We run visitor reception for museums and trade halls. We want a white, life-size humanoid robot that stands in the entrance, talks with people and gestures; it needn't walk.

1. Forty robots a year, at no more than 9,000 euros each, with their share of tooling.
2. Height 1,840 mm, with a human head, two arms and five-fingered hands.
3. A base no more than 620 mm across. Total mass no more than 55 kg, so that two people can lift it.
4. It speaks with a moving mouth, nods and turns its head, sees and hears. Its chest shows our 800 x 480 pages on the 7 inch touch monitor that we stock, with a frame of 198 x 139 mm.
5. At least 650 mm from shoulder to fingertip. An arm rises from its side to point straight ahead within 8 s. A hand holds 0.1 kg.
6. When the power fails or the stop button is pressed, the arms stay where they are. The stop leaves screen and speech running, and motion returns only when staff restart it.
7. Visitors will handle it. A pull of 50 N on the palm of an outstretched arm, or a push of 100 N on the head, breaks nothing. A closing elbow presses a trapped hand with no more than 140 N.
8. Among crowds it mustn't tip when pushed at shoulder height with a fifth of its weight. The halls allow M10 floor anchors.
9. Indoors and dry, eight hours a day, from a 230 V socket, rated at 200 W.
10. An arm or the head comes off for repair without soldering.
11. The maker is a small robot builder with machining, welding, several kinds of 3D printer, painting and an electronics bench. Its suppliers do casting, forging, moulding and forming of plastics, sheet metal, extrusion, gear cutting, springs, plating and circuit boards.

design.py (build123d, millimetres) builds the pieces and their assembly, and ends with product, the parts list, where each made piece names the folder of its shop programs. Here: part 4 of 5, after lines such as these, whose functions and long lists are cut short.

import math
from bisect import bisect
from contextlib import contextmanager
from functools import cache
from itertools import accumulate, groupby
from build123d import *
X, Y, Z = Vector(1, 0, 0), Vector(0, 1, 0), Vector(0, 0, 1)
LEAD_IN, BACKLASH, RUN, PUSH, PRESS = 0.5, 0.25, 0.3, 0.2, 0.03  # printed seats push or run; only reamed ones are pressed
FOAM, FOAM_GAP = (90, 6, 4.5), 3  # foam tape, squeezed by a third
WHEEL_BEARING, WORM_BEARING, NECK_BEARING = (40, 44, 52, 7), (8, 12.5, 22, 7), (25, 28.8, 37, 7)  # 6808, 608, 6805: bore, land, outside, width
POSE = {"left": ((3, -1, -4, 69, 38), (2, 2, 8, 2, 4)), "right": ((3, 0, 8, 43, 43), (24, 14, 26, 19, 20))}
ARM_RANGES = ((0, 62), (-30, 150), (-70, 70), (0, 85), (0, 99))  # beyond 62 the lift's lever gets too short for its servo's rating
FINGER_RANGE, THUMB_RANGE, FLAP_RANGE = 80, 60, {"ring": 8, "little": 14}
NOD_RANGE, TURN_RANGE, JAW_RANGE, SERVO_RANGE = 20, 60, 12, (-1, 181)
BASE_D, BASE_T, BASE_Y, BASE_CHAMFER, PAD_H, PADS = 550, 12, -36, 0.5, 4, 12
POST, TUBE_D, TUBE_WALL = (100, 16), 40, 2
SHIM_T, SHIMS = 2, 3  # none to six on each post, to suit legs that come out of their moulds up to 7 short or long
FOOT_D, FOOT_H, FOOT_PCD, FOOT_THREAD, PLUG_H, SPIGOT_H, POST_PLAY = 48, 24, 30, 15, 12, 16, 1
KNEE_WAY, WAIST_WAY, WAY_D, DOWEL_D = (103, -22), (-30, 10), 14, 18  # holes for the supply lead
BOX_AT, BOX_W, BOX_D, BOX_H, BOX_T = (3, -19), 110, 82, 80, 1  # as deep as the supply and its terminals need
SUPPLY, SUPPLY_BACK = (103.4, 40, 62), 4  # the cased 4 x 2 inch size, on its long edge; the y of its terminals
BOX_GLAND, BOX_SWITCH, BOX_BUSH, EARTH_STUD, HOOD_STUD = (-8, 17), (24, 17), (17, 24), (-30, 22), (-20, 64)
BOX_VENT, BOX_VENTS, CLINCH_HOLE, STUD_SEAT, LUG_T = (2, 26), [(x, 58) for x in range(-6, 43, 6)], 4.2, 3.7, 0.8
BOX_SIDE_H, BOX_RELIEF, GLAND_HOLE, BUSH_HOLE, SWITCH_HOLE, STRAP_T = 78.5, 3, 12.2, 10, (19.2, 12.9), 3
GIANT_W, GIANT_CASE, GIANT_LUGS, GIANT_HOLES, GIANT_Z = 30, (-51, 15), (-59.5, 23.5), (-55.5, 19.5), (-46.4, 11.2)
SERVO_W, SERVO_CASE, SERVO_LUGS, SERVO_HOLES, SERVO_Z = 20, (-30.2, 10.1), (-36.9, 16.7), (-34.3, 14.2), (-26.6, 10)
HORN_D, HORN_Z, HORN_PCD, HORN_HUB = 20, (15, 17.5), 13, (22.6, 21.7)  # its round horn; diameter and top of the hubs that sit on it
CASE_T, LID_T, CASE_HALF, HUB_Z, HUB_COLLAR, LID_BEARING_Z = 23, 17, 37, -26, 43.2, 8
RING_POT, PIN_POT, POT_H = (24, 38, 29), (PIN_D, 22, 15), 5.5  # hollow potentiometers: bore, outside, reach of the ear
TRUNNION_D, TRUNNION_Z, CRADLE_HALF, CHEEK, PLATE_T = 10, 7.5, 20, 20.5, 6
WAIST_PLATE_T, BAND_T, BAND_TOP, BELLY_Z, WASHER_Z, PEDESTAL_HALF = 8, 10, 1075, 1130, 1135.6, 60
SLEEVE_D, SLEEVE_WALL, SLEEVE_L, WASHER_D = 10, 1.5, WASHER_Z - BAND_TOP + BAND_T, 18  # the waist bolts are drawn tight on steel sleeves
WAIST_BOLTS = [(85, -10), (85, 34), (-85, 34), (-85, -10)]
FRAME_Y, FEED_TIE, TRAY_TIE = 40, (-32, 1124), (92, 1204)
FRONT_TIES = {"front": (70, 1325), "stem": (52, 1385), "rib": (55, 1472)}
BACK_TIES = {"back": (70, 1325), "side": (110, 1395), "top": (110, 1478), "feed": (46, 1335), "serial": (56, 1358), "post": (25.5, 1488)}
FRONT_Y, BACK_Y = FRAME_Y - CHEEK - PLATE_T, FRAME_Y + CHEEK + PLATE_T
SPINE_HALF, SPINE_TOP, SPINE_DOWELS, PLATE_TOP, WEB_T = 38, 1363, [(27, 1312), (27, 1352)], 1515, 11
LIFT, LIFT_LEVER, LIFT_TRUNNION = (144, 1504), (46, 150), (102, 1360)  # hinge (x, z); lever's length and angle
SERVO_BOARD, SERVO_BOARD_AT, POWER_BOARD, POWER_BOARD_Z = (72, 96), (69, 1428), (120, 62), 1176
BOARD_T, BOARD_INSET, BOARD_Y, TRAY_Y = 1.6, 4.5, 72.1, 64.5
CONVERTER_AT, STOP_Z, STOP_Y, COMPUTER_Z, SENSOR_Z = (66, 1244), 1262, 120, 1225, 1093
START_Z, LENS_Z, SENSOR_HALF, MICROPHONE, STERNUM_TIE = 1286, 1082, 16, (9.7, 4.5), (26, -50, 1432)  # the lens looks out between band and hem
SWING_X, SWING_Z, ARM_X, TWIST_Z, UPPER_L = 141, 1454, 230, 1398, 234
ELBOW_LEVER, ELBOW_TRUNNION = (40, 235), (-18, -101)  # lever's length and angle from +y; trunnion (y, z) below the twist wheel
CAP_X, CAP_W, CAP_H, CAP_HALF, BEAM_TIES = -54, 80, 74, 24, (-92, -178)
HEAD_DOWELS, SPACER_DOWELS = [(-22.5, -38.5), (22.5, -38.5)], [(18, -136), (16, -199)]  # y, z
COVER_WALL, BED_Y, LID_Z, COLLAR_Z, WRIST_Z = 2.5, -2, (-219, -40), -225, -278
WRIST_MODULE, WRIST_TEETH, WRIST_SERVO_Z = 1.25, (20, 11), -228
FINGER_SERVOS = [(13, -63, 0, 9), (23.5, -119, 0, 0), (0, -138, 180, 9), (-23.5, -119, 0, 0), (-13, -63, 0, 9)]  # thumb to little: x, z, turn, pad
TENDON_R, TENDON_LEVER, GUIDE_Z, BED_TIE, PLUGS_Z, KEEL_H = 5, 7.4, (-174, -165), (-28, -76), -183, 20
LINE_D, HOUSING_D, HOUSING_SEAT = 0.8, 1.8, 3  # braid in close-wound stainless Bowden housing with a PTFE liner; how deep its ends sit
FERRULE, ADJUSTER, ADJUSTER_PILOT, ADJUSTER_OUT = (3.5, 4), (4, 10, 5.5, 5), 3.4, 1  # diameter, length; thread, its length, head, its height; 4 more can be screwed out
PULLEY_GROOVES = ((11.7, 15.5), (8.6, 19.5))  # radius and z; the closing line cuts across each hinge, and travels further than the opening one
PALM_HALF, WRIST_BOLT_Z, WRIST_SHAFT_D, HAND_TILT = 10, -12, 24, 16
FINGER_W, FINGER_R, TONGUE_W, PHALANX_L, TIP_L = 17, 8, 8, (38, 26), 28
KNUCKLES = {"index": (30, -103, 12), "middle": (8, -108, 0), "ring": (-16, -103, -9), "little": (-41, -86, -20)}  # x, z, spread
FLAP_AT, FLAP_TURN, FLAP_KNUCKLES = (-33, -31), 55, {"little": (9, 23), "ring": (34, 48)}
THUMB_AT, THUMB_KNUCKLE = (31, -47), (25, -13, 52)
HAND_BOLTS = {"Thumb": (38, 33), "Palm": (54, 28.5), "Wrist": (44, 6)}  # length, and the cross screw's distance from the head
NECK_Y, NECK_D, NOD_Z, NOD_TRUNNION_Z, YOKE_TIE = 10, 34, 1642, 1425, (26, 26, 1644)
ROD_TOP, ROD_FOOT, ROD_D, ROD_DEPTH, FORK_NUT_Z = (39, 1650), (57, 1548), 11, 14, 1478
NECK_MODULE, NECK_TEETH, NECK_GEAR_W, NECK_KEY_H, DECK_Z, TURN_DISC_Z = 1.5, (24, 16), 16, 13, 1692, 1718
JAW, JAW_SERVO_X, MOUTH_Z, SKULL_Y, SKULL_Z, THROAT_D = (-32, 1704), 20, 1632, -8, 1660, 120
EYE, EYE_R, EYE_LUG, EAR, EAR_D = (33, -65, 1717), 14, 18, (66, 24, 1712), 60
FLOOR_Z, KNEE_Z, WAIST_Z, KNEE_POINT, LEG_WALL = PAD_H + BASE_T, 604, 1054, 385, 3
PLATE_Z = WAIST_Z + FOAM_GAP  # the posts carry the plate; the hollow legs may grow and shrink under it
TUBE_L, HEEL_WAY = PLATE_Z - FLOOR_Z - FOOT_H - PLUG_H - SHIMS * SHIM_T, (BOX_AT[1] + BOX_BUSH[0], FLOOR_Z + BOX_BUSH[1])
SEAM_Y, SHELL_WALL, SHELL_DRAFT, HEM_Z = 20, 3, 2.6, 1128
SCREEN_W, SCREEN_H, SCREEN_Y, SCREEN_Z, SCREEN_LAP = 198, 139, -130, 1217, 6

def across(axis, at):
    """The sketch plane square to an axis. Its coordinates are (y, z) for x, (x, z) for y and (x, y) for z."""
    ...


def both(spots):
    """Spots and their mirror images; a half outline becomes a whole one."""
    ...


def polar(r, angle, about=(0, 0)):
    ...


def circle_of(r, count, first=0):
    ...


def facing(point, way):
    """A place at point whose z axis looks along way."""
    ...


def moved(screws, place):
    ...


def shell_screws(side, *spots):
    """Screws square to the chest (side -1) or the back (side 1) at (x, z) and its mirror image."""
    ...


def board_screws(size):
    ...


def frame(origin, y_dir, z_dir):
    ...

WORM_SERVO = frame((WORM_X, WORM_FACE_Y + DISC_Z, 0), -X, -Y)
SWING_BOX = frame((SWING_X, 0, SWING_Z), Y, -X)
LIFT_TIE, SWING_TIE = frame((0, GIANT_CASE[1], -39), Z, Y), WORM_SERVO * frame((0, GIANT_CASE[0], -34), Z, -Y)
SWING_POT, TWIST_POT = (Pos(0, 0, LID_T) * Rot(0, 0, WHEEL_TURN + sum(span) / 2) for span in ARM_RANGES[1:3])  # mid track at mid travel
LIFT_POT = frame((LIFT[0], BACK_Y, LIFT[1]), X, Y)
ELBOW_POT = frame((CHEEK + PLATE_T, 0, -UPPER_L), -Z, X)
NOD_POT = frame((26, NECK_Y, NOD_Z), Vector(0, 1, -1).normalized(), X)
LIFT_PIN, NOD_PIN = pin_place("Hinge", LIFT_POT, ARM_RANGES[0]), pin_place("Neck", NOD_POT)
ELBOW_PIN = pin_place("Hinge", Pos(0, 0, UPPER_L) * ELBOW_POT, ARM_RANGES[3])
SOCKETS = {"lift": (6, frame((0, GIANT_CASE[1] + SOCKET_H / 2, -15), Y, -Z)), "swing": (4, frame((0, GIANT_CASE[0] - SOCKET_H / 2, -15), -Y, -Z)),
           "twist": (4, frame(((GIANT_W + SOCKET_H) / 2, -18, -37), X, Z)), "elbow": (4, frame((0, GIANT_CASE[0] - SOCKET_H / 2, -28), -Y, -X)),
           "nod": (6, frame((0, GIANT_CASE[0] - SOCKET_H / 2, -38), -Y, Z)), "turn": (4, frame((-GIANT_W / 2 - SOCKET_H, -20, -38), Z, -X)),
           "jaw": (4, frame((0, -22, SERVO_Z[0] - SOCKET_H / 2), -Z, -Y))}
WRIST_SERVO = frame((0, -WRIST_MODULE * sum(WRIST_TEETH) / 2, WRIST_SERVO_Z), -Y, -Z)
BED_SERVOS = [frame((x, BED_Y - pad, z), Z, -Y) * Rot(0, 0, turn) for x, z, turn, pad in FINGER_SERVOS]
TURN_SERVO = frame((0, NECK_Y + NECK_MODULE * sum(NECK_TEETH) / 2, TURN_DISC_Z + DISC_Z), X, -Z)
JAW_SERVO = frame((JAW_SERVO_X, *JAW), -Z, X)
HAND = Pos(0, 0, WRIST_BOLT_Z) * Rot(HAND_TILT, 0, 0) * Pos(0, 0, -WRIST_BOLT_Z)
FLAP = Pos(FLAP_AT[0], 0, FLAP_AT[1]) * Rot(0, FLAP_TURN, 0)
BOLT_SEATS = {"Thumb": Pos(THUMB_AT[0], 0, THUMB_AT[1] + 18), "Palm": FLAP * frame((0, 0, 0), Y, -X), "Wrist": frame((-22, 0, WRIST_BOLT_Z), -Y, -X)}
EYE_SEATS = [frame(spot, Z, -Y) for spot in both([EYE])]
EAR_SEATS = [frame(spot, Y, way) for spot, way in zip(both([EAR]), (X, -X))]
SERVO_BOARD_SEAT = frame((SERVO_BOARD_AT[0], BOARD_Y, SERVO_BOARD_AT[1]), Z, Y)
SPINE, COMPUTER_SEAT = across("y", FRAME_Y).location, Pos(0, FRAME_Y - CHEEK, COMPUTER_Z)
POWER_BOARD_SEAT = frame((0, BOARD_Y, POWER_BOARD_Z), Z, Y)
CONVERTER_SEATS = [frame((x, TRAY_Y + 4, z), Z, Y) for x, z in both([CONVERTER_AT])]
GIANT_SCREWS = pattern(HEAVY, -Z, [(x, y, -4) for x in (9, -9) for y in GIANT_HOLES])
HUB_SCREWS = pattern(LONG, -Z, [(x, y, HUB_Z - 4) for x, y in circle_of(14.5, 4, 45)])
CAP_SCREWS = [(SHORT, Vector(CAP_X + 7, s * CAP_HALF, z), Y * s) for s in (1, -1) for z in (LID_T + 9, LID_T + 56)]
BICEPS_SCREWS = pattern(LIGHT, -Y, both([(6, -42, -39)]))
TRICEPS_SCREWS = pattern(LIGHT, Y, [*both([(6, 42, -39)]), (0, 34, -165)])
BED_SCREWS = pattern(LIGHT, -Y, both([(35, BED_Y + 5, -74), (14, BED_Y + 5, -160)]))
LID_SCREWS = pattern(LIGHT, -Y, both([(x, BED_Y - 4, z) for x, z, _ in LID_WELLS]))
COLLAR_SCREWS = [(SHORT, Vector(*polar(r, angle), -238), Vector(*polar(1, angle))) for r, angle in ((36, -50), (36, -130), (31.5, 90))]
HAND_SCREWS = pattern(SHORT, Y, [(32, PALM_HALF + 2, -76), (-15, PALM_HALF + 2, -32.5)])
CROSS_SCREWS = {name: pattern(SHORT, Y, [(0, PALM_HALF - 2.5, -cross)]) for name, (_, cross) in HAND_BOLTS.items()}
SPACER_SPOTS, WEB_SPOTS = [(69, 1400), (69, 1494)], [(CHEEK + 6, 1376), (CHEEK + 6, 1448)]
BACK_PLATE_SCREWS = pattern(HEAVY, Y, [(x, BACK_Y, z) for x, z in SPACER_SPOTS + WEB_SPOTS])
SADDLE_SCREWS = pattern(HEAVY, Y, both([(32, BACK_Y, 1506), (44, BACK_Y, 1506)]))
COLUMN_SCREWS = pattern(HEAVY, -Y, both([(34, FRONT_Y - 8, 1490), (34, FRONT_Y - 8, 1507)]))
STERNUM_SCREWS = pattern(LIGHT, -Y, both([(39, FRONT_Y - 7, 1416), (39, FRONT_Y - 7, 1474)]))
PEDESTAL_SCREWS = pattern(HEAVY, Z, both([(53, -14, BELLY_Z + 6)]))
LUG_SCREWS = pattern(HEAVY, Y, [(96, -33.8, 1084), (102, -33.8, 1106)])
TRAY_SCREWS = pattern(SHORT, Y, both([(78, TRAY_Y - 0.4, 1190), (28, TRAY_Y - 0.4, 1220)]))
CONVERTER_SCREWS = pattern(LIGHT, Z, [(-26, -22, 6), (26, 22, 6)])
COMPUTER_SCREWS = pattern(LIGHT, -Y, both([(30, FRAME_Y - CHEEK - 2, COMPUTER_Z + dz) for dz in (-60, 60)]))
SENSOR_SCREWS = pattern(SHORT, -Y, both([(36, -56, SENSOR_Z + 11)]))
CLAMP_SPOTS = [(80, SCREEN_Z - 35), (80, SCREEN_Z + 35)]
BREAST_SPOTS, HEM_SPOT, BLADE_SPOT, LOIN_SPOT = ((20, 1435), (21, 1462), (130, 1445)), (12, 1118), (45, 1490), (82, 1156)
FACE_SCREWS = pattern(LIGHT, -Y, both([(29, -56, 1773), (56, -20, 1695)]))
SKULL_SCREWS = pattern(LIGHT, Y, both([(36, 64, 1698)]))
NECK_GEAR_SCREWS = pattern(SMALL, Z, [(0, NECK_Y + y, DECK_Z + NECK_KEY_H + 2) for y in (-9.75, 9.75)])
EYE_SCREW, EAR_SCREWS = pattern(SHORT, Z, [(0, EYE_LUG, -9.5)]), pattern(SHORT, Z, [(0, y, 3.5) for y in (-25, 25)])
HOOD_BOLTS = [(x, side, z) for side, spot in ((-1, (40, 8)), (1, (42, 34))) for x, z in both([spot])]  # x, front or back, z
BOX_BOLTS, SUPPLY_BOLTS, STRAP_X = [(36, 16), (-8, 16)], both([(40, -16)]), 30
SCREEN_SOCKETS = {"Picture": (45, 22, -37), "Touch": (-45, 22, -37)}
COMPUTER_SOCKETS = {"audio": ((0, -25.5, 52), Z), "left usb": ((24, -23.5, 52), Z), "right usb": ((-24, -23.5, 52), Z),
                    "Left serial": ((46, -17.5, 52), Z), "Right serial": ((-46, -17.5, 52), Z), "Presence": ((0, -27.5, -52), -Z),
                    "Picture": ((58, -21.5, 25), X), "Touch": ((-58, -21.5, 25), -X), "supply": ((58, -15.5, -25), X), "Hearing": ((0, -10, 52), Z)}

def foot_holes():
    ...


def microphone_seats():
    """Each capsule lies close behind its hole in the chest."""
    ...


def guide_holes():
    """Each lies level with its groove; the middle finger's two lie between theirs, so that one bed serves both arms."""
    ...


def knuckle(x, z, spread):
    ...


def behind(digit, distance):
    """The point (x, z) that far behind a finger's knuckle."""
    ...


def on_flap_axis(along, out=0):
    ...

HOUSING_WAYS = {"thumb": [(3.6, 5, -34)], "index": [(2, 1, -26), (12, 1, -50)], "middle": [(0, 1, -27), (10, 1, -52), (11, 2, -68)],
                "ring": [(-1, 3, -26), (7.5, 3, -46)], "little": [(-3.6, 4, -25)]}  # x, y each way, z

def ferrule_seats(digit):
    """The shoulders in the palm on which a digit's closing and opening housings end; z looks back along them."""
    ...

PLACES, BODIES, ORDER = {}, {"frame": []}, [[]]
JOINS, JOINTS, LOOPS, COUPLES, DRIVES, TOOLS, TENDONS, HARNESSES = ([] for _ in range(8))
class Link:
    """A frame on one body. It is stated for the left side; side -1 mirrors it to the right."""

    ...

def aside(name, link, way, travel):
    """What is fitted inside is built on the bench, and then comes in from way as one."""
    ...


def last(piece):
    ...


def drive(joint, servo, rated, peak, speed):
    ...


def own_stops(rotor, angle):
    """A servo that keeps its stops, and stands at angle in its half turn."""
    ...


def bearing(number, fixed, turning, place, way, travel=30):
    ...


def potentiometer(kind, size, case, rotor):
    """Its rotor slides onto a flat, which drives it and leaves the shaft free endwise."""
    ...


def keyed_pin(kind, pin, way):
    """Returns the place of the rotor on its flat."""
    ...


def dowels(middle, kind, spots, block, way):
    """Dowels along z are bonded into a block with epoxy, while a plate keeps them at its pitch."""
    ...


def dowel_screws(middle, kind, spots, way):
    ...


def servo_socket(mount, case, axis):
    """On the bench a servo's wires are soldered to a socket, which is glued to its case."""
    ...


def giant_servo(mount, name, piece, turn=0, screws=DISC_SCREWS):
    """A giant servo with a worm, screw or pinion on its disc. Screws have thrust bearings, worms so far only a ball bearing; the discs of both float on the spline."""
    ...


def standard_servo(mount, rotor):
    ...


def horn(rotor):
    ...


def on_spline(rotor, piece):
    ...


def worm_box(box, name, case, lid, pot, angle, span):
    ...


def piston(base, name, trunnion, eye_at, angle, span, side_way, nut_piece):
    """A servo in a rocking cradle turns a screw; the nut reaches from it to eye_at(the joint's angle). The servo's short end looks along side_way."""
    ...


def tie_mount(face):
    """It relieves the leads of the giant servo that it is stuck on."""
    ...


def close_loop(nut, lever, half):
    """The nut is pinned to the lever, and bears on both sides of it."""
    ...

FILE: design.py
def earth_stud(face, screw, wall, travel):
    """A screw whose toothed washer bites through the coat; the ring lugs lie between its two nuts."""
    face.fit(screw, facing((0, 0, -wall), -Z), -Z, 30)
    for piece, z in (("Toothed washer", 0), ("Earth nut", 0.5), ("Lock nut", STUD_SEAT + LUG_T * (3 if wall > BOX_T else 1))):
        face.fit(piece, Pos(0, 0, z), Z, travel)


def build_stand():
    """Base, foot box, legs and waist plate. All machine screws without a lock washer or nut go in with threadlocker."""
    ground, base = Link("frame"), Link("frame", Pos(0, 0, PAD_H))
    base.fit("Base")
    for x, y in both([POST]):
        post = ground.at(Pos(x, y, FLOOR_Z))
        with aside(f"{'left' if x > 0 else 'right'} post", post, Z, 30):
            parts = [post.fit("Post foot"), post.fit("Leg tube", Pos(0, 0, FOOT_H), Z), post.fit("Post plug", facing((0, 0, FOOT_H + TUBE_L + PLUG_H), -Z), Z)]
        JOINS.extend([[parts[0], parts[1], "weld"], [parts[2], parts[1], "weld"]])  # TIG, dressed flush at the plug
    base.put([base.copy("Foot screw", facing((x, y, 0), -Z)) for x, y in foot_holes()], -Z, 30)
    base.put(pads := [base.copy("Pad", Pos(x, BASE_Y + y, 0)) for x, y in [*circle_of(BASE_D / 2 - 21, PADS), (0, 80)]], -Z, 10)
    JOINS.extend([pad, "Base-1", "glue"] for pad in pads)

    box, back = ground.at(Pos(*BOX_AT, FLOOR_Z)), BOX_D / 2 - BOX_T
    with aside("foot box", box, Z, 30):
        box.fit("Box tray")
        JOINS.extend([box.fit("Clinch nut", facing((x, side * (back - BOX_T), z), Y * -side), Y * -side, 10), "Box tray-1", "press"] for x, side, z in HOOD_BOLTS)
        box.fit("Gland", facing((BOX_GLAND[0], back, BOX_GLAND[1]), Y), Y, 15)
        box.fit("Gland nut", facing((BOX_GLAND[0], back - BOX_T, BOX_GLAND[1]), -Y), -Y, 15)
        JOINS.append([box.fit("Mains switch", frame((BOX_SWITCH[0], back, BOX_SWITCH[1]), Z, Y), Y, 25), "Box tray-1", "snap"])
        box.fit("Grommet", facing((-BOX_W / 2, *BOX_BUSH), -X), -X, 10)
        box.fit("Supply", Pos(0, 0, BOX_T), Z, 90)
        box.put([box.copy("Pan screw", facing((x, y, 0), -Z)) for x, y in SUPPLY_BOLTS], -Z, 15)
    for piece, z in (("Toothed washer", BOX_T), ("Box screw", BOX_T + 0.5)):
        box.put([box.copy(piece, Pos(x, y, z)) for x, y in BOX_BOLTS], Z, 90)
    earth_stud(box.at(Pos(*EARTH_STUD, BOX_T)), "Earth screw", BASE_T + BOX_T, 90)
    with aside("hood", box, Z, 90):
        box.fit("Box hood")
        box.fit("Box strap", Pos(0, 0, BOX_H), Z)
        box.put([box.copy("Box screw", Pos(x, 0, BOX_H + STRAP_T)) for x in (-STRAP_X, STRAP_X)], Z, 15)
        box.put([box.copy("Lock nut", facing((x, 0, BOX_H - BOX_T), -Z)) for x in (-STRAP_X, STRAP_X)], -Z, 15)
        earth_stud(box.at(facing((HOOD_STUD[0], back, HOOD_STUD[1]), -Y)), "Hood earth screw", BOX_T, 15)
    for x, side, z in HOOD_BOLTS:
        box.fit("Pan screw", facing((x, side * BOX_D / 2, z), Y * side), Y * side, 15)

    for piece in ("Left shin", "Right shin"):
        ground.fit(piece, way=Z, travel=1060)
    for (x, y), shin in zip(both([KNEE_WAY]), ("Left shin-1", "Right shin-1")):
        JOINS.append([ground.fit("Knee dowel", Pos(x, y, KNEE_Z), Z, 20), shin, "snap"])
    ground.fit("Pelvis", way=Z, travel=470)
    for k in range(SHIMS, 0, -1):
        ground.put([ground.copy("Post shim", Pos(x, y, PLATE_Z - k * SHIM_T)) for x, y in both([POST])], Z, 15)
    with aside("waist plate", ground, Z, 40):
        plate = ground.fit("Waist plate", Pos(0, 0, PLATE_Z))
        JOINS.extend([ground.fit("Foam strip", frame((0, y, PLATE_Z), Y, -Z), -Z), plate, "glue"] for y in (-72, 72))
    ground.put([ground.copy("Post screw", Pos(x, y, PLATE_Z + WAIST_PLATE_T)) for x, y in both([POST])], Z)
    ground.fit("Waist band", Pos(0, 0, BAND_TOP - BAND_T), Z)
    return box


def hand_bolt(hand, name):
    """A printed bolt is pushed into the palm, and a screw goes across through both."""
    bolt = hand.at(BOLT_SEATS[name])
    bolt.fit(f"{name} bolt", way=Z, travel=HAND_BOLTS[name][0] + 6)
    bolt.screw(CROSS_SCREWS[name])


def build_hand(wrist, forearm, pulleys, curls):
    """Palm, folding parts and digits. Each pulley winds a closing line and an opening line, which turn all hinges of a digit."""
    side, hand = wrist.hand.lower(), wrist.hand
    palm = wrist.fit(f"{hand} palm")
    for end_seat in [wrist.at(place) for digit in ("thumb", *KNUCKLES) for place in ferrule_seats(digit)]:
        JOINS.append([end_seat.fit("Ferrule"), palm, "glue"])
        ORDER[-1][-1]["path"] = [[1.9 * FERRULE[1] * v for v in end_seat.way(Z)], [2 * PALM_HALF * v for v in end_seat.way(Y)]]
    for k, (digit, curl, (pulley, servo)) in enumerate(zip(("thumb", *KNUCKLES), curls, pulleys)):
        chain, parent, carrier, free_side = [], wrist, palm, X if k < 2 else -X
        if digit == "thumb":
            parent = wrist.hinge(f"{side} thumb base", Pos(THUMB_AT[0], 0, THUMB_AT[1]), -Z, curl * THUMB_RANGE / FINGER_RANGE, (0, THUMB_RANGE))
            carrier, place = parent.fit(f"{hand} thumb base", way=X), knuckle(*THUMB_KNUCKLE)
            hand_bolt(wrist, "Thumb")
            chain.append((parent, THUMB_RANGE / FINGER_RANGE))
            route = [(parent, (3, 0), X), (parent, (7, 0), X)]
        elif digit in FLAP_KNUCKLES:
            flap = wrist.hinge(f"{side} {digit} flap", FLAP, -X, curl * FLAP_RANGE[digit] / FINGER_RANGE, (0, FLAP_RANGE[digit]))
            carrier = flap.fit(f"{hand} {digit} flap", FLAP.inverse(), -Z)
            parent, place = flap.at(FLAP.inverse()), knuckle(*KNUCKLES[digit])
            chain.append((parent, FLAP_RANGE[digit] / FINGER_RANGE))
            u = sum(FLAP_KNUCKLES[digit]) / 2
            (x0, z0), (x1, z1) = on_flap_axis(u, 8), behind(digit, 11)
            route = [(flap, (u, -7), -Z), (parent, ((x0 + x1) / 2, (z0 + z1) / 2), Vector(x1 - x0, 0, z1 - z0))]
        else:
            place, route = knuckle(*KNUCKLES[digit]), []
        route.append((parent.at(place), (0, 11), -Z))
        segments = {"thumb": ("Long phalanx",), "little": ("Short phalanx",) * 2}.get(digit, ("Long phalanx", "Short phalanx"))
        for n, piece in enumerate((*segments, "Fingertip")):
            parent = parent.hinge(f"{side} {digit}" + f" {n + 1}" * bool(n), place, -X, curl, (0, FINGER_RANGE))
            segment = parent.fit(piece, way=-Z, travel=25)
            parent.press("Finger pin", free_side * -8, free_side, carrier, 20)
            chain.append((parent, 1))
            route.append((parent, (0, -12), -Z))
            carrier, place = segment, Pos(0, 0, -PHALANX_L[piece == "Short phalanx"])
        first = next(part for part, _ in chain if part.name == f"{side} {digit}")
        wound = round(sum(share for _, share in chain) * TENDON_LEVER / PULLEY_GROOVES[0][0], 3)
        own_stops(pulley, wound * curl)
        COUPLES.append({"follows": pulley.name, "drive": first.name, "ratio": wound, "cable": True})
        COUPLES.extend({"follows": part.name, "drive": first.name, "ratio": share, "cable": True} for part, share in chain if part is not first)
        drive(first, servo, 0.16, 0.4, 180)
        for s, (r, level), (x, high), end_seat in zip((-1, 1), PULLEY_GROOVES, guide_holes()[2 * k:], map(wrist.at, ferrule_seats(digit))):
            rim, lane = s if FINGER_SERVOS[k][2] else -s, math.copysign(14 if digit == "middle" else 16, x)
            via = lambda part, *p: [part.name, part.point(*p), part.way(-Z)]
            # the housing stands between its adjuster and its ferrule, and keeps the line's length while the wrist rolls
            housing = [via(forearm, x, high, GUIDE_Z[0] - ADJUSTER_OUT - ADJUSTER[3] + depth) for depth in (HOUSING_SEAT, 0)]
            housing += [via(forearm, lane, high + 22, z) for z in (LID_Z[0], WRIST_SERVO_Z - 3)]
            housing += [via(wrist.at(HAND.inverse()), HOUSING_D * (2 - k), s * y, z) for y, z in ((4, 25), (TENDON_R, WRIST_BOLT_Z))]
            housing += [via(wrist, u, s * y, z) for u, y, z in HOUSING_WAYS[digit]]
            housing += [via(end_seat, 0, 0, FERRULE[1] - depth) for depth in (0, HOUSING_SEAT)]
            in_digit = [[part.name, part.point(u, s * TENDON_R, v), part.way(way)] for part, (u, v), way in route]
            on_bed = [[pulley.name, pulley.point(rim * r, 0, level), forearm.way(-Z)], via(forearm, x, high, GUIDE_Z[1])]
            TENDONS.append({"d": LINE_D, "finish": "dark green plastic", "through": on_bed + housing + in_digit})
            TENDONS.append({"d": HOUSING_D, "finish": "steel", "through": housing})
    hand_bolt(wrist, "Palm")
    wrist.fit(f"{hand} hand cover", way=Y)
    wrist.screw(HAND_SCREWS)
    TOOLS.append({"on": palm, "at": wrist.point(5, -30, -90), "payload_kg": 0.1})


def build_forearm(forearm, roll, curls):
    side = forearm.hand.lower()
    forearm.fit("Forearm shell")
    with aside(f"{side} servo bed", forearm, -Y, 60):
        forearm.fit("Servo bed")
        forearm.put([forearm.copy("Line adjuster", facing((x, y, GUIDE_Z[0] - ADJUSTER_OUT), -Z)) for x, y in guide_holes()], -Z, 15)
    forearm.screw(BED_SCREWS)
    rotors = [forearm.hinge(f"{side} {digit} pulley", place, Z) for digit, place in zip(("thumb", *KNUCKLES), BED_SERVOS)]
    pulleys = [(rotor, standard_servo(forearm.at(place), rotor)) for place, rotor in zip(BED_SERVOS, rotors)]
    for rotor in rotors:
        on_spline(rotor, "Pulley")
    ratio = WRIST_TEETH[0] / WRIST_TEETH[1]
    wrist = forearm.hinge(f"{side} wrist", Pos(0, 0, WRIST_Z - RUN) * Rot(0, 0, -90), Z, roll, ARM_RANGES[4])
    pinion = forearm.hinge(f"{side} wrist servo", WRIST_SERVO, Z, ratio * roll + 180 / WRIST_TEETH[1] - 180)
    drive(wrist, standard_servo(forearm.at(WRIST_SERVO), pinion), 0.6, 1.5, 165)
    own_stops(pinion, ratio * roll)
    on_spline(pinion, "Wrist pinion")
    with aside(f"{side} wrist and hand", forearm, -Z, 60):
        forearm.fit("Wrist collar")
        gear = wrist.fit("Wrist gear", way=Z, travel=80)
        with aside(f"{side} hand", wrist, -Z, 30):
            build_hand(wrist.at(HAND), forearm, pulleys, curls)
        hand_bolt(wrist.at(HAND), "Wrist")
    forearm.screw(COLLAR_SCREWS)
    COUPLES.append({"follows": pinion.name, "drive": wrist.name, "ratio": round(ratio, 4), "between": [last("Wrist pinion"), gear]})


def build_arm(torso, lift_servo, lift_nut):
    """From the lift's hinge to the fingertips. Returns the frames that the looms are fixed in."""
    side, hand = torso.hand.lower(), torso.hand
    (lift, swing, twist, elbow, roll), curls = POSE[side]
    hinge = Pos(LIFT[0], 0, LIFT[1])
    shoulder = torso.hinge(f"{side} lift", hinge * Pos(0, FRAME_Y, 0), -Y, lift, ARM_RANGES[0]).at(Pos(0, -FRAME_Y, 0) * hinge.inverse())
    with aside(f"{side} shoulder", torso, X, 90):
        swung = worm_box(swing_box := shoulder.at(SWING_BOX), f"{side} swing", f"{hand} swing case", f"{hand} swing lid", SWING_POT, swing, ARM_RANGES[1])
        tie_mount(swing_box.at(SWING_TIE))
    flat = keyed_pin("Hinge", shoulder.at(LIFT_PIN), X)
    lift_nut.press("Piston pin", (-15, 0, 0), X, on(lift_nut, "Piston nut"), 40)
    potentiometer("Hinge", PIN_POT, torso.at(LIFT_POT), flat)
    close_loop(lift_nut, shoulder, 10)
    drive(shoulder, lift_servo, 10.3, 23, 12)  # at stall the piston pulls 700 N, on a lever of 38 to 46

    box = swung.at(SWING_BOX.inverse() * Pos(ARM_X, 0, TWIST_Z))
    with aside(f"{side} twist box", box, X, 30):
        arm = worm_box(box, f"{side} twist", f"{hand} twist case", f"{hand} shoulder bracket", TWIST_POT, twist, ARM_RANGES[2])
    swung.screw(HUB_SCREWS)
    middle = arm.at(across("x", 0).location)
    with aside(f"{side} arm frame", arm, -Z, 40):
        arm.fit("Arm beam", Pos(-CHEEK - PLATE_T / 2, 0, 0))
        dowels(middle, "Arm", HEAD_DOWELS, arm.fit("Arm head", way=X), Z)
        dowel_screws(middle, "Arm", HEAD_DOWELS, -Z)
    arm.screw(HUB_SCREWS)

    forearm = arm.hinge(f"{side} elbow", Pos(0, 0, -UPPER_L), -X, elbow, ARM_RANGES[3])
    eye_at = lambda a: Vector(0, *polar(ELBOW_LEVER[0], ELBOW_LEVER[1] - a, (0, -UPPER_L)))
    dowels(middle, "Frame", SPACER_DOWELS, arm.fit("Arm spacer", way=X), Z)
    dowel_screws(middle, "Frame", SPACER_DOWELS, -Z)
    with aside(f"{side} elbow piston", arm, X, 60):
        servo, nut, mount = piston(arm, f"{side} elbow", Vector(0, *ELBOW_TRUNNION), eye_at, elbow, ARM_RANGES[3], -Y, "Piston nut")
    arm.fit("Arm beam", Pos(CHEEK + PLATE_T / 2, 0, 0), X)
    dowel_screws(middle, "Arm", HEAD_DOWELS, Z)
    dowel_screws(middle, "Frame", SPACER_DOWELS, Z)
    with aside(f"{side} forearm", arm, -Z, 60):
        build_forearm(forearm, roll, curls)
    flat = keyed_pin("Hinge", forearm.at(ELBOW_PIN), -X)
    nut.press("Piston pin", (-15, 0, 0), X, on(nut, "Piston nut"), 60)
    potentiometer("Hinge", PIN_POT, arm.at(ELBOW_POT), flat)
    close_loop(nut, forearm, 10)
    drive(forearm, servo, 6, 14, 15)  # on a lever of 22 to 40
    return swing_box, box, arm, mount, forearm


def build_head(torso, nod_servo, fork):
    torso.fit("Neck column", way=Z, travel=180)
    torso.screw(COLUMN_SCREWS + SADDLE_SCREWS)
    pivot, axis = Pos(0, NECK_Y, NOD_Z), Pos(0, NECK_Y, 1678)
    yoke = torso.hinge("nod", pivot, X, 0, (-NOD_RANGE, NOD_RANGE)).at(pivot.inverse())
    head = yoke.hinge("turn", axis, Z, 0, (-TURN_RANGE, TURN_RANGE)).at(axis.inverse())
    yoke.fit("Neck yoke", way=Z)
    for way in (-X, X):
        flat = keyed_pin("Neck", Link("frame", NOD_PIN, way.X), X)
        yoke.press("Rod pin", ((ROD_TOP[0] + ROD_D / 2 + RUN - 25) * way.X, FRAME_Y, ROD_TOP[1]), way, "Neck yoke-1", 30)  # its head keeps the rod on
    potentiometer("Hinge", PIN_POT, yoke.at(NOD_POT), flat)
    close_loop(fork, yoke, ROD_TOP[0])
    drive(yoke, nod_servo, 7, 16, 18)
    jaw = head.hinge("jaw", JAW_SERVO, Z, 0, (0, JAW_RANGE))
    with aside("head frame", head, Z, 50):
        head.fit("Head frame")
        lower = bearing(6805, head, yoke, Pos(0, NECK_Y, 1663), -Z, 12)
        yoke.fit("Neck spacer", Pos(0, NECK_Y, 1670), Z, 25)
        upper = bearing(6805, head, yoke, Pos(0, NECK_Y, DECK_Z - NECK_BEARING[3]), Z, 12)
        JOINS.extend([rings[1], "Head frame-1", "glue"] for rings in (lower, upper))
        drive(jaw, servo := standard_servo(head.at(JAW_SERVO), jaw), 0.4, 1.08, 200)
        servo_socket(head.at(JAW_SERVO), servo[0], "jaw")
    yoke.fit("Neck gear", way=Z, travel=15)
    yoke.screw(NECK_GEAR_SCREWS)
    with aside("turn drive", head, Y, 60):
        servo, pinion = giant_servo(head.at(TURN_SERVO), "turn", "Neck pinion")
        servo_socket(head.at(TURN_SERVO), servo[0], "turn")
    head.screw(moved(GIANT_SCREWS, TURN_SERVO))
    COUPLES.append({"follows": pinion.name, "drive": "turn", "ratio": -NECK_TEETH[0] / NECK_TEETH[1], "between": ["Neck pinion-1", "Neck gear-1"]})
    own_stops(pinion, 90)
    drive(head, servo, 1.4, 3.2, 60)
    with aside("jaw with horn", jaw, None, 0):
        jaw.fit("Jaw", JAW_SERVO.inverse())
        horn(jaw)
    ORDER[-1][-1]["path"] = [[4.1, 0, 0], [0, 0, -12], [0, -90, 0]]
    jaw.fit("Pan screw", Pos(0, 0, HORN_Z[1]), Z, 15)
    head.press("Jaw pin", (-19, *JAW), -X, "Head frame-1", 25)
    for place in EYE_SEATS:
        JOINS.append([head.fit("Eye", place, -Y, 20), head.fit("Camera", place, -Y), "glue"])
        head.at(place).screw(EYE_SCREW)
    return yoke, head


def front_plate(half, way, travel):
    half.fit(f"{half.hand} front plate", way=way, travel=travel)
    dowels(half.at(SPINE), "Frame", SPINE_DOWELS, "Belly frame-1", -Z)
    dowel_screws(half.at(SPINE), "Frame", SPINE_DOWELS, Z)

def build_robot():
    box, torso, sides = build_stand(), Link("frame"), [Link("frame", side=1), Link("frame", side=-1)]
    with aside("waist", torso, Z, 30):
        torso.fit("Belly frame")
        torso.fit("Pedestal", way=-Z)
        torso.screw(PEDESTAL_SCREWS)
        torso.fit("Presence sensor", Pos(0, -54, SENSOR_Z), -Y, 80)
        torso.screw(SENSOR_SCREWS)
    for half in sides:
        with aside(f"{half.hand.lower()} waist block", half, X, 80):
            half.fit(f"{half.hand} waist block")
            half.fit(f"{half.hand} waist lug", way=-Y)
            half.screw(LUG_SCREWS)
        for piece, z in (("Waist sleeve", WASHER_Z - SLEEVE_L), ("Waist washer", WASHER_Z), ("Waist bolt", WASHER_Z + 1.6)):
            half.put([half.copy(piece, Pos(x, y, z)) for x, y in WAIST_BOLTS[:2]], Z, 90)

    lifts = []
    nod_eye = lambda a: Vector(0, NECK_Y, NOD_Z) + Vector(0, FRAME_Y - NECK_Y, ROD_TOP[1] - NOD_Z).rotate(Axis.X, a)
    lift_eye = lambda a: across("y", FRAME_Y).from_local_coords(polar(LIFT_LEVER[0], LIFT_LEVER[1] + a, LIFT))
    front_plate(sides[0], -Y, 60)
    with aside("nod piston", torso, -X, 15):
        nod = piston(torso, "nod", Vector(0, FRAME_Y, NOD_TRUNNION_Z), nod_eye, 0, (-NOD_RANGE, NOD_RANGE), -Y, "Neck fork")
    front_plate(sides[1], X, 15)
    for half in sides:
        side = half.hand.lower()
        trunnion = Vector(LIFT_TRUNNION[0], FRAME_Y, LIFT_TRUNNION[1])
        with aside(f"{side} lift piston", half, Y, 60):
            lifts.append(piston(half, f"{side} lift", trunnion, lift_eye, POSE[side][0][0], ARM_RANGES[0], X, "Piston nut"))
            tie_mount(lifts[-1][2].at(LIFT_TIE))
        half.fit(f"{half.hand} back plate", way=Y)
        dowel_screws(half.at(SPINE), "Frame", SPINE_DOWELS, -Z)
        half.screw(BACK_PLATE_SCREWS)
    neck = build_head(torso, *nod[:2])
    arms = [build_arm(half, *lift[:2]) for half, lift in zip(sides, lifts)]

    torso.fit("Computer", COMPUTER_SEAT, -Y, 60)
    torso.screw(COMPUTER_SCREWS)
    torso.fit("Sternum", way=-Y)
    torso.screw(STERNUM_SCREWS)
    JOINS.extend([torso.at(place).fit("Microphone", way=Z, travel=15), "Sternum-1", "glue"] for place in microphone_seats())
    torso.fit("Tray", way=Y)
    torso.screw(TRAY_SCREWS)
    torso.fit("Stop button nut", facing((0, STOP_Y - 4, STOP_Z), -Y), Z, 40)
    torso.fit("Stop button", facing((0, STOP_Y, STOP_Z), Y), Y, 45)
    torso.fit("Start button nut", facing((0, STOP_Y - 4, START_Z), -Y), Z, 20)
    torso.fit("Start button", facing((0, STOP_Y, START_Z), Y), Y, 25)
    for seat_at in [torso.at(place) for place in CONVERTER_SEATS]:
        seat_at.fit("Converter", way=Z)
        seat_at.screw(CONVERTER_SCREWS)
    for seat_at, piece, size in [*[(half.at(SERVO_BOARD_SEAT), "Servo board", SERVO_BOARD) for half in sides],
                                 (torso.at(POWER_BOARD_SEAT), "Power board", POWER_BOARD)]:
        seat_at.fit(piece, way=Z)
        seat_at.screw(board_screws(size))

    # covers
    for _, twist_box, arm, _, forearm in arms:
        twist_box.fit("Shoulder cap", Pos(CAP_X, 0, LID_T) * Rot(0, 0, 90 - 90 * arm.side), Z, 80)
        twist_box.screw(CAP_SCREWS)
        for piece, way, screws in (("Triceps cover", Y, TRICEPS_SCREWS), ("Biceps cover", -Y, BICEPS_SCREWS)):
            arm.fit(piece, way=way, travel=90 if way == Y else 25)
            arm.screw(screws)
        forearm.fit("Forearm lid", way=-Y, travel=25)
        forearm.screw(LID_SCREWS)
    head = neck[1]
    head.fit("Face", way=-Y, travel=90)
    head.screw(FACE_SCREWS)
    head.fit("Skull", way=Y, travel=90)
    head.screw(SKULL_SCREWS)
    for ear, name in zip(map(head.at, EAR_SEATS), ("left ear", "right ear")):
        with aside(name, ear, Z, 20):
            JOINS.append([ear.fit("Ear"), ear.fit("Speaker", way=-Z, travel=15), "glue"])
        ear.screw(EAR_SCREWS)
    with aside("chest", torso, -Y, 160):
        torso.fit("Chest")
        torso.fit("Screen", Pos(0, SCREEN_Y, SCREEN_Z), -Y)
        JOINS.append([torso.fit("Screen glass", Pos(0, SCREEN_Y, SCREEN_Z), -Y), "Screen-1", "glue"])
        for turn in (0, 180):
            clamp = torso.at(Pos(0, SCREEN_Y, SCREEN_Z) * Rot(0, turn, 0) * Pos(CLAMP_SPOTS[0][0], 0, 0))
            with aside(f"screen clamp {turn}", clamp, Y, 40):
                JOINS.append([clamp.fit("Screen clamp"), clamp.fit("Foam strip", frame((17, SHELL_WALL + FOAM_GAP, 0), X, -Y), -Y), "glue"])
            clamp.put([clamp.copy("Box screw", facing((0, 26, z - SCREEN_Z), Y)) for _, z in CLAMP_SPOTS], Y, 15)
    torso.screw(shell_screws(-1, *BREAST_SPOTS) + shell_screws(-1, HEM_SPOT))
    torso.fit("Back", way=Y, travel=130)
    torso.screw(shell_screws(1, BLADE_SPOT) + shell_screws(1, LOIN_SPOT))
    return box, sides, lifts, nod, neck, arms


# ---------------------------------------------------------------- Wiring

GIANT_CHANNELS = (1, 2, 3, 4, 11)  # lift, swing, twist, elbow, and turn or nod
GIANT_LEAD, JAW_LEAD, HAND_LEAD = ("AWG22", 2.7), ("AWG24", 1), ("AWG26", 0.8)  # wire, and amps at the joint's rated torque


def end(link, copy, at, out, by="lead", **more):
    return {"on": copy, "by": by, "at": link.point(*at), "out": link.way(out), **more}


def hold(link, at, along, **how):
    return {"at": link.point(*at), "along": link.way(along), **how}


def plate_tie(half, name, d):
    """A tie round a bundle d across, on one of the shoulder plates."""
    (x, z), plate, y = (FRONT_TIES[name], "front", FRONT_Y - 0.3 - d / 2) if name in FRONT_TIES else (BACK_TIES[name], "back", BACK_Y + 4.8 + d / 2)
    return {name: hold(half, (x, y, z), Z, tie=f"{half.hand} {plate} plate-1")}


def computer_plug(name, kind, **more):
    return end(Link("frame", COMPUTER_SEAT), "Computer-1", *COMPUTER_SOCKETS[name], kind, **more)


def socket(board, reference, **more):
    return {"board": board, "ref": reference, **more}


def on(link, piece, k=0):
    """The copy of a piece that a link carries."""
    return [name for name in BODIES[link.name] if name.rpartition("-")[0] == piece][k]


def harness(name, after, ends, holds, runs, wires=(), cables=()):
    """The free lengths between a run's ends and holds come from CUT_LENGTHS, in turn."""
    lengths, cut = iter(CUT_LENGTHS.get(name, ())), []
    for run in runs:
        run = run if isinstance(run, dict) else {"via": run}
        via = [item for stop in run["via"][:-1] for item in ([stop, next(lengths, 0)] if isinstance(stop, str) else [stop])]
        cut.append({**run, "via": [*via, run["via"][-1]]})
    HARNESSES.append({"name": name, "after": after, "ends": ends, "holds": holds, "runs": cut, "wires": wires, "cables": cables})


def servo_pins(count, first):
    """For each servo on a plug, the pins and nets of ground, its fused supply, its pulse and its wiper.
    The hand's plug has no wipers, and the supplies in one row."""
    return [dict(zip((13 + k, 2 * k + 2, 2 * k + 1) if count == 6 else range(4 * k + 1, 4 * k + 5), ("GND", *(f"{net}{first + k}" for net in "VSW"))))
            for k in range(count)]


def servo_wires(plug, first, servos):
    def kinds(channel):
        size, amps = GIANT_LEAD if channel in GIANT_CHANNELS else JAW_LEAD if channel == 12 else HAND_LEAD
        return (f"{size} flex brown", amps), (f"{size} flex red", amps), ("AWG28 flex orange", 0.01), ("AWG28 flex yellow", 0.01)

    return [[net, f"{plug}.{pin}", f"{servo}.{n + 1}", *kinds(first + k)[n]]
            for k, (servo, pins) in enumerate(zip(servos, servo_pins(len(servos), first))) for n, (pin, net) in enumerate(pins.items())]


def feedback_wires(pot, servo, sense, wiper):
    """sense is 1 where the potentiometer turns the way its servo does, each seen from the top: nod and right arm.
    On the left arm the same right-hand worms and screws turn it the other way, so the ends of its track are crossed."""
    minus, plus = (1, 3)[::sense]
    return [[net, f"{pot}.{tag}", f"{servo}.{n + 4}", f"AWG28 flex {colour}", 0.01]
            for n, (net, tag, colour) in enumerate(((wiper, 2, "yellow"), ("POT-", minus, "black"), ("POT+", plus, "red")))]


def socket_plug(mount, axis, k=0):
    """The latching plug in a servo's socket. It passes the bores of worm wheels and neck, so that a loom is threaded whole."""
    ways, mouth = SOCKETS[axis]
    face = mount.at(mouth)
    return end(face, on(mount, f"Servo socket {ways}", k), (0, 0, 0), Z, f"JST PA {ways}", row=face.way(X), keyed="by length")


def pair(plus, a, b, size, amps, pins=(1, 2)):
    return [[plus, f"{a}.1", f"{b}.{pins[0]}", f"{size} red", amps], ["GND", f"{a}.2", f"{b}.{pins[1]}", f"{size} black", amps]]


def servo_plug(forearm, k, out, mate):
    """One half of a servo's own plug pair; the six lie in a row below the bed, under the lid."""
    return {"by": "Dupont 3", "at": forearm.point(0, 21 - 4 * k, PLUGS_Z), "out": forearm.way(out), "row": forearm.way(Z), "body": forearm.name,
            "mates": mate, "keyed": "by label"}


def wire_arm(half, board, lift, swing, twist, arm, elbow, forearm):
    """One loom runs from the servo board along the swing and twist axes and past the elbow's pin to the hand's servos."""
    hand, small, (x, z), beam = half.hand, ("thumb", *KNUCKLES, "wrist"), BACK_TIES["back"], CHEEK + PLATE_T
    ends = {"hand": socket(board, "J2"), "arm": socket(board, "J3"), "lift": socket_plug(lift, "lift"),
            "pot": end(half.at(LIFT_POT), on(half, "Hinge potentiometer", half.side < 0), (0, -8, POT_H), Vector(0, -1, 0.6), "solder", pitch=1.2),
            "swing": socket_plug(swing.at(WORM_SERVO), "swing"), "twist": socket_plug(twist.at(WORM_SERVO), "twist"), "elbow": socket_plug(elbow, "elbow"),
            **{name: servo_plug(forearm, k, -X, f"{hand} {name}.plug") for k, name in enumerate(small)}}
    holds = {**plate_tie(half, "back", 7.6), **plate_tie(half, "side", 3.7), **plate_tie(half, "top", 3.7), **plate_tie(half, "front", 6.8),
             "cap": hold(twist, (-30, 0, 54.7), X, tie=f"{hand} shoulder bracket-1"),
             **{name: hold(arm, (-beam - 3.4, 0, tie), Z, tie=on(arm, "Arm beam")) for name, tie in zip(("upper", "lower"), BEAM_TIES)},
             "bed": hold(forearm, (BED_TIE[0], BED_Y - 7.2, BED_TIE[1]), Z, tie=on(forearm, "Servo bed")),
             "fan": hold(forearm, (-24, 20, -164), Vector(0, 1, 2)),
             "lift case": hold(lift.at(LIFT_TIE), (0, 0, 6.5), Y, tie=on(lift, "Tie mount")),
             "swing case": hold(swing.at(SWING_TIE), (0, 0, 6.2), Y, tie=on(swing, "Tie mount"))}
    p, f = half.point, forearm.point
    runs = [["hand", p(x, 100, 1385), p(x, 82, 1350), "back"], ["arm", p(x, 88, 1368), "back"],
            ["back", p(76, 78, 1350), p(106, 76, 1372), "side", "top"], ["top", p(116, 78, 1500), "pot"],
            ["top", p(120, 84, 1504), p(136, 96, 1484), "swing case", "swing"],
            ["back", p(80, 74, 1296), p(116, 50, 1288), "lift case", "lift"], ["back", p(x, 64, 1290), p(x, 40, 1283), p(x, 16, 1290), "front"],
            ["front", p(74, -22, 1392), swing.point(-10, -10, 52), swing.point(0, 0, 20), swing.point(0, 0, -30), "cap"],
            ["cap", twist.point(-14, 8, 46), twist.point(-17, 16, 26), twist.point(-17, 26, 22), twist.point(-20, 60, 24), "twist"],
            ["cap", twist.point(-6, 0, 44), twist.point(0, 0, 20), arm.point(0, 0, -22), arm.point(-14, 0, -40), arm.point(-30, 0, -56), "upper"],
            ["upper", arm.point(-31, 8, -72), arm.point(-30, 28, -70), arm.point(-20, 37, -72), "elbow"], ["upper", "lower"],
            {"via": ["lower", arm.point(-34, 0, -UPPER_L), f(-27, 3, -35), f(-31, -6, -52), "bed"], "cover": "white braid"},
            ["bed", f(-30, -9, -95), f(-39, -2, -108), f(-37, 12, -124), f(-36, 12, -146), "fan"], *[["fan", name] for name in small]]
    wires = servo_wires("arm", 1, ("lift", "swing", "twist", "elbow")) + servo_wires("hand", 5, small)
    harness(f"{hand} arm", "Power board-1", ends, holds, runs, wires + feedback_wires("pot", "lift", -half.side, "W1"))
    ways = [[f(u * 0.6 + 3, 36, v - 14), f(20, 30, -154), f(24, 22 - 2 * k, -170)] for k, (u, v, *_) in enumerate(FINGER_SERVOS)] + [[f(12, -1, -193), f(21, -1, -187)]]
    for k, (name, place, way) in enumerate(zip(small, (*BED_SERVOS, WRIST_SERVO), ways)):
        lead = end(forearm.at(place), on(forearm, "Standard servo", k), (0, -24 if name == "wrist" else 6, SERVO_Z[0]), -Z)
        harness(f"{hand} {name}", "Power board-1", {"servo": lead, "plug": servo_plug(forearm, k, X, f"{hand} arm.{name}")}, {},
                [["servo", *way, "plug"]], servo_wires("plug", 5 + k, ("servo",))[:3])
    # the feedback leads are soldered into the servos on the bench, when their stop tabs are cut off
    for name, box, wiper in (("swing", swing, "W2"), ("twist", twist, "W3")):
        harness(f"{hand} {name} feedback", on(box, "Wheel potentiometer"),
                {"pot": end(box, on(box, "Wheel potentiometer"), (*polar(RING_POT[1] / 2, 120), LID_T + 3), Vector(-0.2, 1, 0), "solder", pitch=1.2),
                 "servo": end(box, on(box, "Giant servo"), (-10, 80, GIANT_W / 2), Vector(0, -1, 0.5), pitch=1.2)},
                {}, [["pot", box.point(-11, 45, 19.5), "servo"]], feedback_wires("pot", "servo", -half.side, wiper))
    harness(f"{hand} elbow feedback", on(arm, "Hinge potentiometer"),
            {"pot": end(arm.at(ELBOW_POT), on(arm, "Hinge potentiometer"), (0, -8, POT_H), Vector(0, -1, 0.4), "solder", pitch=1.2),
             "servo": end(elbow, on(elbow, "Giant servo"), (GIANT_W / 2, -14, -40), X, pitch=1.2)},
            {name: hold(arm, (beam + 1.2, 0, tie), Z, tie=on(arm, "Arm beam", 1)) for name, tie in zip(("upper", "lower"), BEAM_TIES)},
            [["pot", "lower", "upper", arm.point(30, 0, -66), "servo"]], feedback_wires("pot", "servo", -half.side, "W4"))


def wire_head(torso, nod, yoke, head):
    p = torso.point
    ends = {"board": socket("Servo board-1", "J4", keyed="by length"), "audio": computer_plug("audio", "JST PH 4"),
            "turn": socket_plug(head.at(TURN_SERVO), "turn", 1), "jaw": socket_plug(head.at(JAW_SERVO), "jaw")}
    runs = [["board", p(69, 92, 1500), p(69, 66, 1520), "spacer", p(69, 14, 1520), p(60, 2, 1500), "rib"], ["audio", "stem"], ["stem", "rib"],
            ["rib", p(48, -5, 1494), p(20, -7, 1490), p(4, 2, 1496), p(0, NECK_Y, 1516), p(0, NECK_Y, NOD_Z), p(0, NECK_Y, 1712), "crown"],
            ["crown", p(-2, -10, 1777), "turn"], ["crown", p(2, -22, 1770), p(-10, -32, 1750), "jaw"]]
    wires, cables = servo_wires("board", 11, ("turn", "jaw")), []
    for k, (side, s) in enumerate((("left", 1), ("right", -1))):
        ends |= {f"{side} usb": computer_plug(f"{side} usb", "USB-A", keyed="either socket serves"),
                 f"{side} eye": end(head, f"Camera-{k + 1}", (s * EYE[0], EYE[1] + 13, EYE[2]), Y, "JST SH 4", row=[1, 0, 0], keyed="either camera serves"),
                 f"{side} ear": end(head, f"Speaker-{k + 1}", (s * EAR[0], EAR[1] - 7, EAR[2]), X * -s, "spade 2.8", pitch=7, row=[0, 0, 1])}
        runs += [[f"{side} usb", p(26 + s * 12, -2, 1350), "stem"], ["crown", p(8 + s * 22, -14, 1775), p(s * 42, -14, 1742), p(s * 36, -32, 1719), f"{side} eye"],
                 ["crown", p(8 + s * 24, 2, 1787), p(s * 46, 10, 1736), f"{side} ear"]]
        wires += [[f"{side} speaker{pole}", f"audio.{2 * k + n + 1}", f"{side} ear.{n + 1}", f"AWG26 flex {colour}", 0.5]
                  for n, (pole, colour) in enumerate((("+", "white"), ("-", "black")))]
        cables.append({"kind": "USB flex cable", "d": 2.2, "from": f"{side} usb", "to": f"{side} eye", "amps": 0.2})
    x, z = SPACER_SPOTS[1]
    holds = {**plate_tie(torso, "stem", 4.6), **plate_tie(torso, "rib", 6), "spacer": hold(torso, (x, FRAME_Y, z + 9.2), Y, tie="Left front plate-1"),
             "crown": hold(head, (14, -13.7, 1745), Z, tie="Head frame-1")}
    harness("Head", "Power board-1", ends, holds, runs, wires, cables)
    harness("Nod", "Power board-1",
            {"board": socket("Servo board-2", "J4", keyed="by length"), "servo": socket_plug(nod, "nod"),
             "pot": end(yoke, on(yoke, "Hinge potentiometer"), (29, NECK_Y + 3, NOD_Z + 10.6), Vector(0.2, 0.7, 1), "solder", pitch=1.2)},
            {"cheek": hold(yoke, Vector(YOKE_TIE) + X * 5.6, Z, tie="Neck yoke-1"),
             "neck": hold(torso, (0, NECK_Y + NECK_D / 2 + 1.2, 1585), Z, tie="Neck column-1"),
             "foot": hold(torso, (0, NECK_Y + NECK_D / 2 + 1.2, 1560), Z, tie="Neck column-1"),
             **plate_tie(Link("frame", side=-1), "post", 1.8)},
            [["pot", "cheek", p(22, 28, 1612), "neck", "foot", p(-4, 46, 1541), p(-16, 71, 1531), "post", p(-22, 88, 1456), p(-2, 107, 1412), "servo"],
             ["board", p(-44, 106, 1452), p(-4, 109, 1412), "servo"]],
            servo_wires("board", 11, ("servo",)) + feedback_wires("pot", "servo", 1, "W11"))


def wire_supply(torso, box):
    p, b = torso.point, box.point
    lug = lambda k, out: end(box, "Earth nut-1", (*EARTH_STUD, BOX_T + STUD_SEAT + k * LUG_T), out, "ring M4", row=[0, 0, 1])
    harness("Mains", "Earth nut-1",
            {"wall": {"by": "open", "at": p(-150, 620, 3.5), "out": [-0.7, -0.7, 0]},
             "strip": {"by": "strip", "at": b(BOX_GLAND[0], 30, BOX_GLAND[1]), "along": [0, -1, 0]},
             "switch": end(box, "Mains switch-1", (BOX_SWITCH[0], 25, BOX_SWITCH[1] + 2.4), Z, "solder", pitch=5, row=[1, 0, 0]),
             "supply": end(box, "Supply-1", (8, SUPPLY_BACK, 54), Y, "ferrule", pitch=5, row=[1, 0, 0]),
             "earth": lug(0, X)},
            {"gland": hold(box, (BOX_GLAND[0], 52, BOX_GLAND[1]), Y, by="Gland-1"), "fork": hold(box, (-4, 18, 32), Z)},
            [["wall", p(-260, 430, 3.5), p(-190, 290, 3.5), p(-100, 236, 23), p(-40, 180, 23), p(-5, 92, 28), "gland", "strip"], ["strip", "fork"],
             ["fork", "supply"], ["fork", b(12, 24, 44), "switch"], ["fork", b(-6, 16, 10), "earth"]],
            [["L", "strip.1", "switch.1", "0.75 mm2 brown", 1], ["LIVE", "switch.2", "supply.1", "0.75 mm2 brown", 1],
             ["N", "strip.2", "supply.2", "0.75 mm2 blue", 1],
             ["PE", "strip.3", "earth.1", "0.75 mm2 green-yellow"]],
            [{"kind": "3x0.75 mains cord", "d": 6.4, "from": "wall", "to": "strip",
              "cores": [["L", "1", "1", "brown", 1], ["N", "2", "2", "blue", 1], ["PE", "3", "3", "green-yellow", 0]]}])
    harness("Supply earth", "Earth nut-1", {"stud": lug(1, Vector(-1, -0.8, 0)), "supply": end(box, "Supply-1", (-30, SUPPLY_BACK, 50), Y, "ferrule")}, {},
            [["stud", b(-46, 8, 22), b(-42, 20, 44), "supply"]], [["PE", "stud.1", "supply.1", "0.75 mm2 green-yellow"]])
    hood = end(box, "Earth nut-2", (HOOD_STUD[0], BOX_D / 2 - BOX_T - STUD_SEAT, HOOD_STUD[1]), X, "ring M4", row=[0, -1, 0])
    harness("Hood earth", "Earth nut-1", {"stud": lug(2, Vector(-1, 0.8, 0)), "hood": hood}, {},
            [["stud", b(-46, 33, 24), b(-38, 30, 58), b(-16, 18, 70), b(2, 26, 68), "hood"]], [["PE", "stud.1", "hood.1", "0.75 mm2 green-yellow"]])
    # The feed is drawn through shin, dowel and pelvis while their post holes are still open, and each then goes down over it and its post.
    # A new one is pulled in by the old one.
    harness("Feed", "Right shin-1", {"supply": end(box, "Supply-1", (-22, SUPPLY_BACK, 26), Y, "ferrule", after="Supply-1"),
                                     "board": socket("Power board-1", "J1", fitted_in_place=True, after="Power board-1")},
            {"bush": hold(box, (-BOX_W / 2, *BOX_BUSH), X, by="Grommet-1"),
             "waist": hold(torso, (FEED_TIE[0], 68, FEED_TIE[1]), Z, tie="Pedestal-1", after="Power board-1")},
            [{"via": ["supply", "bush", p(-70, *HEEL_WAY), p(-84, -12, 60), p(-94, -14, 140), p(-102, -20, 480), p(-KNEE_WAY[0], KNEE_WAY[1], KNEE_Z),
                      p(-90, -20, 820), p(-40, 5, 980), p(*WAIST_WAY, WAIST_Z), p(-32, 18, 1088), p(-32, 58, 1096), "waist", p(-44, 82, 1138),
                      p(-40, 106, 1142), "board"], "cover": "sleeve"}], pair("+24V", "supply", "board", "AWG16", 8.3, (2, 1)))
    for k, (seat_at, s) in enumerate(zip([torso.at(place) for place in CONVERTER_SEATS], (1, -1))):
        half = Link("frame", side=s)
        side, converter, board, x = half.hand, f"Converter-{k + 1}", f"Servo board-{k + 1}", s * SERVO_BOARD_AT[0]
        harness(f"{side} 24 V", "Power board-1", {"board": socket("Power board-1", f"J{3 + k}", keyed="by length"),
                                                  "in": end(seat_at, converter, (0, -26.5, 10), -Y, "ferrule")},
                {}, [["board", p(s * 54, 100, 1194), "in"]], pair("DRIVE", "board", "in", "AWG18", 3.6))
        harness(f"{side} 6 V", "Power board-1", {"out": end(seat_at, converter, (0, 26.5, 10), Y, "ferrule"), "board": socket(board, "J1")},
                plate_tie(half, "feed", 7.4), [["out", "feed", p(x - 26, 110, 1395), "board"]], pair("+6V", "out", "board", "AWG14 silicone", 13.2, (2, 1)))
        harness(f"{side} serial", "Power board-1", {"computer": computer_plug(f"{side} serial", "JST XH 4", keyed="by length"), "board": socket(board, "J5")},
                plate_tie(half, "serial", 2.5), [["computer", p(s * 44, 20, 1293), p(s * 44, 62, 1293), p(s * 56, 72, 1315), "serial", p(x + 20, 100, 1400),
                                                  "board"]],
                [[net, f"computer.{n + 1}", f"board.{n + 1}", f"AWG26 {colour}", 0.05]
                 for n, (net, colour) in enumerate((("GND", "black"), ("RX", "green"), ("TX", "white"), ("+5V", "red")))])
    harness("Stop", "Power board-1",
            {"board": socket("Power board-1", "J2", keyed="by length"), "stop": end(torso, "Stop button-1", (0, STOP_Y - 22, STOP_Z - 11), -Z, "ferrule"),
             "start": end(torso, "Start button-1", (0, STOP_Y - 18, START_Z), -Y, "solder", pitch=3, row=[1, 0, 0])},
            {}, [["board", p(20, 102, 1190), "stop"], ["board", p(22, 100, 1190), p(10, 76, 1240), p(4, 76, 1276), "start"]],
            [[net, f"board.{n + 1}", tag, f"AWG22 {colour}", 0.1]
             for n, (net, tag, colour) in enumerate((("LOGIC", "start.1", "red"), ("HOLD", "start.2", "orange"), ("HOLD", "stop.1", "orange"), ("COIL", "stop.2", "yellow")))])
    capsules = {f"microphone {k + 1}": end(torso.at(place), f"Microphone-{k + 1}", (0, 0, -MICROPHONE[1]), -Z, "solder", pitch=2)
                for k, place in enumerate(microphone_seats())}
    harness("Hearing", "Sternum-1", {"computer": computer_plug("Hearing", "JST GH 4"), **capsules},
            {"web": hold(torso, Vector(STERNUM_TIE) - X * 5.8, Z, tie="Sternum-1")},
            [{"via": via, "cover": "twisted"} for via in (["computer", p(2, 6, 1320), p(16, -40, 1390), "web"], *[["web", p(14, -60, 1452), name] for name in capsules])],
            [[name + pole, f"computer.{2 * k + n + 1}", f"{name}.{n + 1}", f"AWG28 {colour}", 0.01]
             for k, name in enumerate(capsules) for n, (pole, colour) in enumerate((("+", "red"), ("-", "black")))])
    harness("Computer", "Power board-1", {"board": socket("Power board-1", "J5"), "computer": computer_plug("supply", "barrel")},
            {"edge": hold(torso, (TRAY_TIE[0], TRAY_Y + 6.4, TRAY_TIE[1]), X, tie="Tray-1")},
            [["board", p(40, 100, 1172), p(68, 84, 1198), "edge", p(114, 58, 1203), p(116, 20, 1200), "computer"]], pair("LOGIC", "board", "computer", "AWG22", 1))
    harness("Presence", "Computer-1", {"sensor": end(torso, "Presence sensor-1", (0, -38, SENSOR_Z), Y), "computer": computer_plug("Presence", "JST PH 3")},
            {}, [["sensor", p(0, -8, BELLY_Z), "computer"]],
            [[net, f"sensor.{n + 1}", f"computer.{n + 1}", f"AWG26 {colour}", 0.02]
             for n, (net, colour) in enumerate((("+5V", "red"), ("GND", "black"), ("SEEN", "white")))])
    for name, s, plug, d in (("Picture", 1, "HDMI", 4.5), ("Touch", -1, "USB-A", 3.5)):
        harness(name, "Computer-1", {"computer": computer_plug(name, plug),
                                     "screen": end(torso.at(Pos(0, SCREEN_Y, SCREEN_Z)), "Screen-1", SCREEN_SOCKETS[name], Y, plug)},
                {}, [["computer", p(s * 122, -24, 1235), p(s * 100, -42, 1185), p(s * 60, -48, 1178), "screen"]],
                cables=[{"kind": plug.split("-")[0] + " cable", "d": d, "from": "computer", "to": "screen", "amps": 0.5}])


def wire_robot(box, sides, lifts, nod, neck, arms):
    wire_supply(sides[0], box)
    wire_head(sides[0], nod[2], *neck)
    for k, half in enumerate(sides):
        wire_arm(half, f"Servo board-{k + 1}", lifts[k][2], *arms[k])
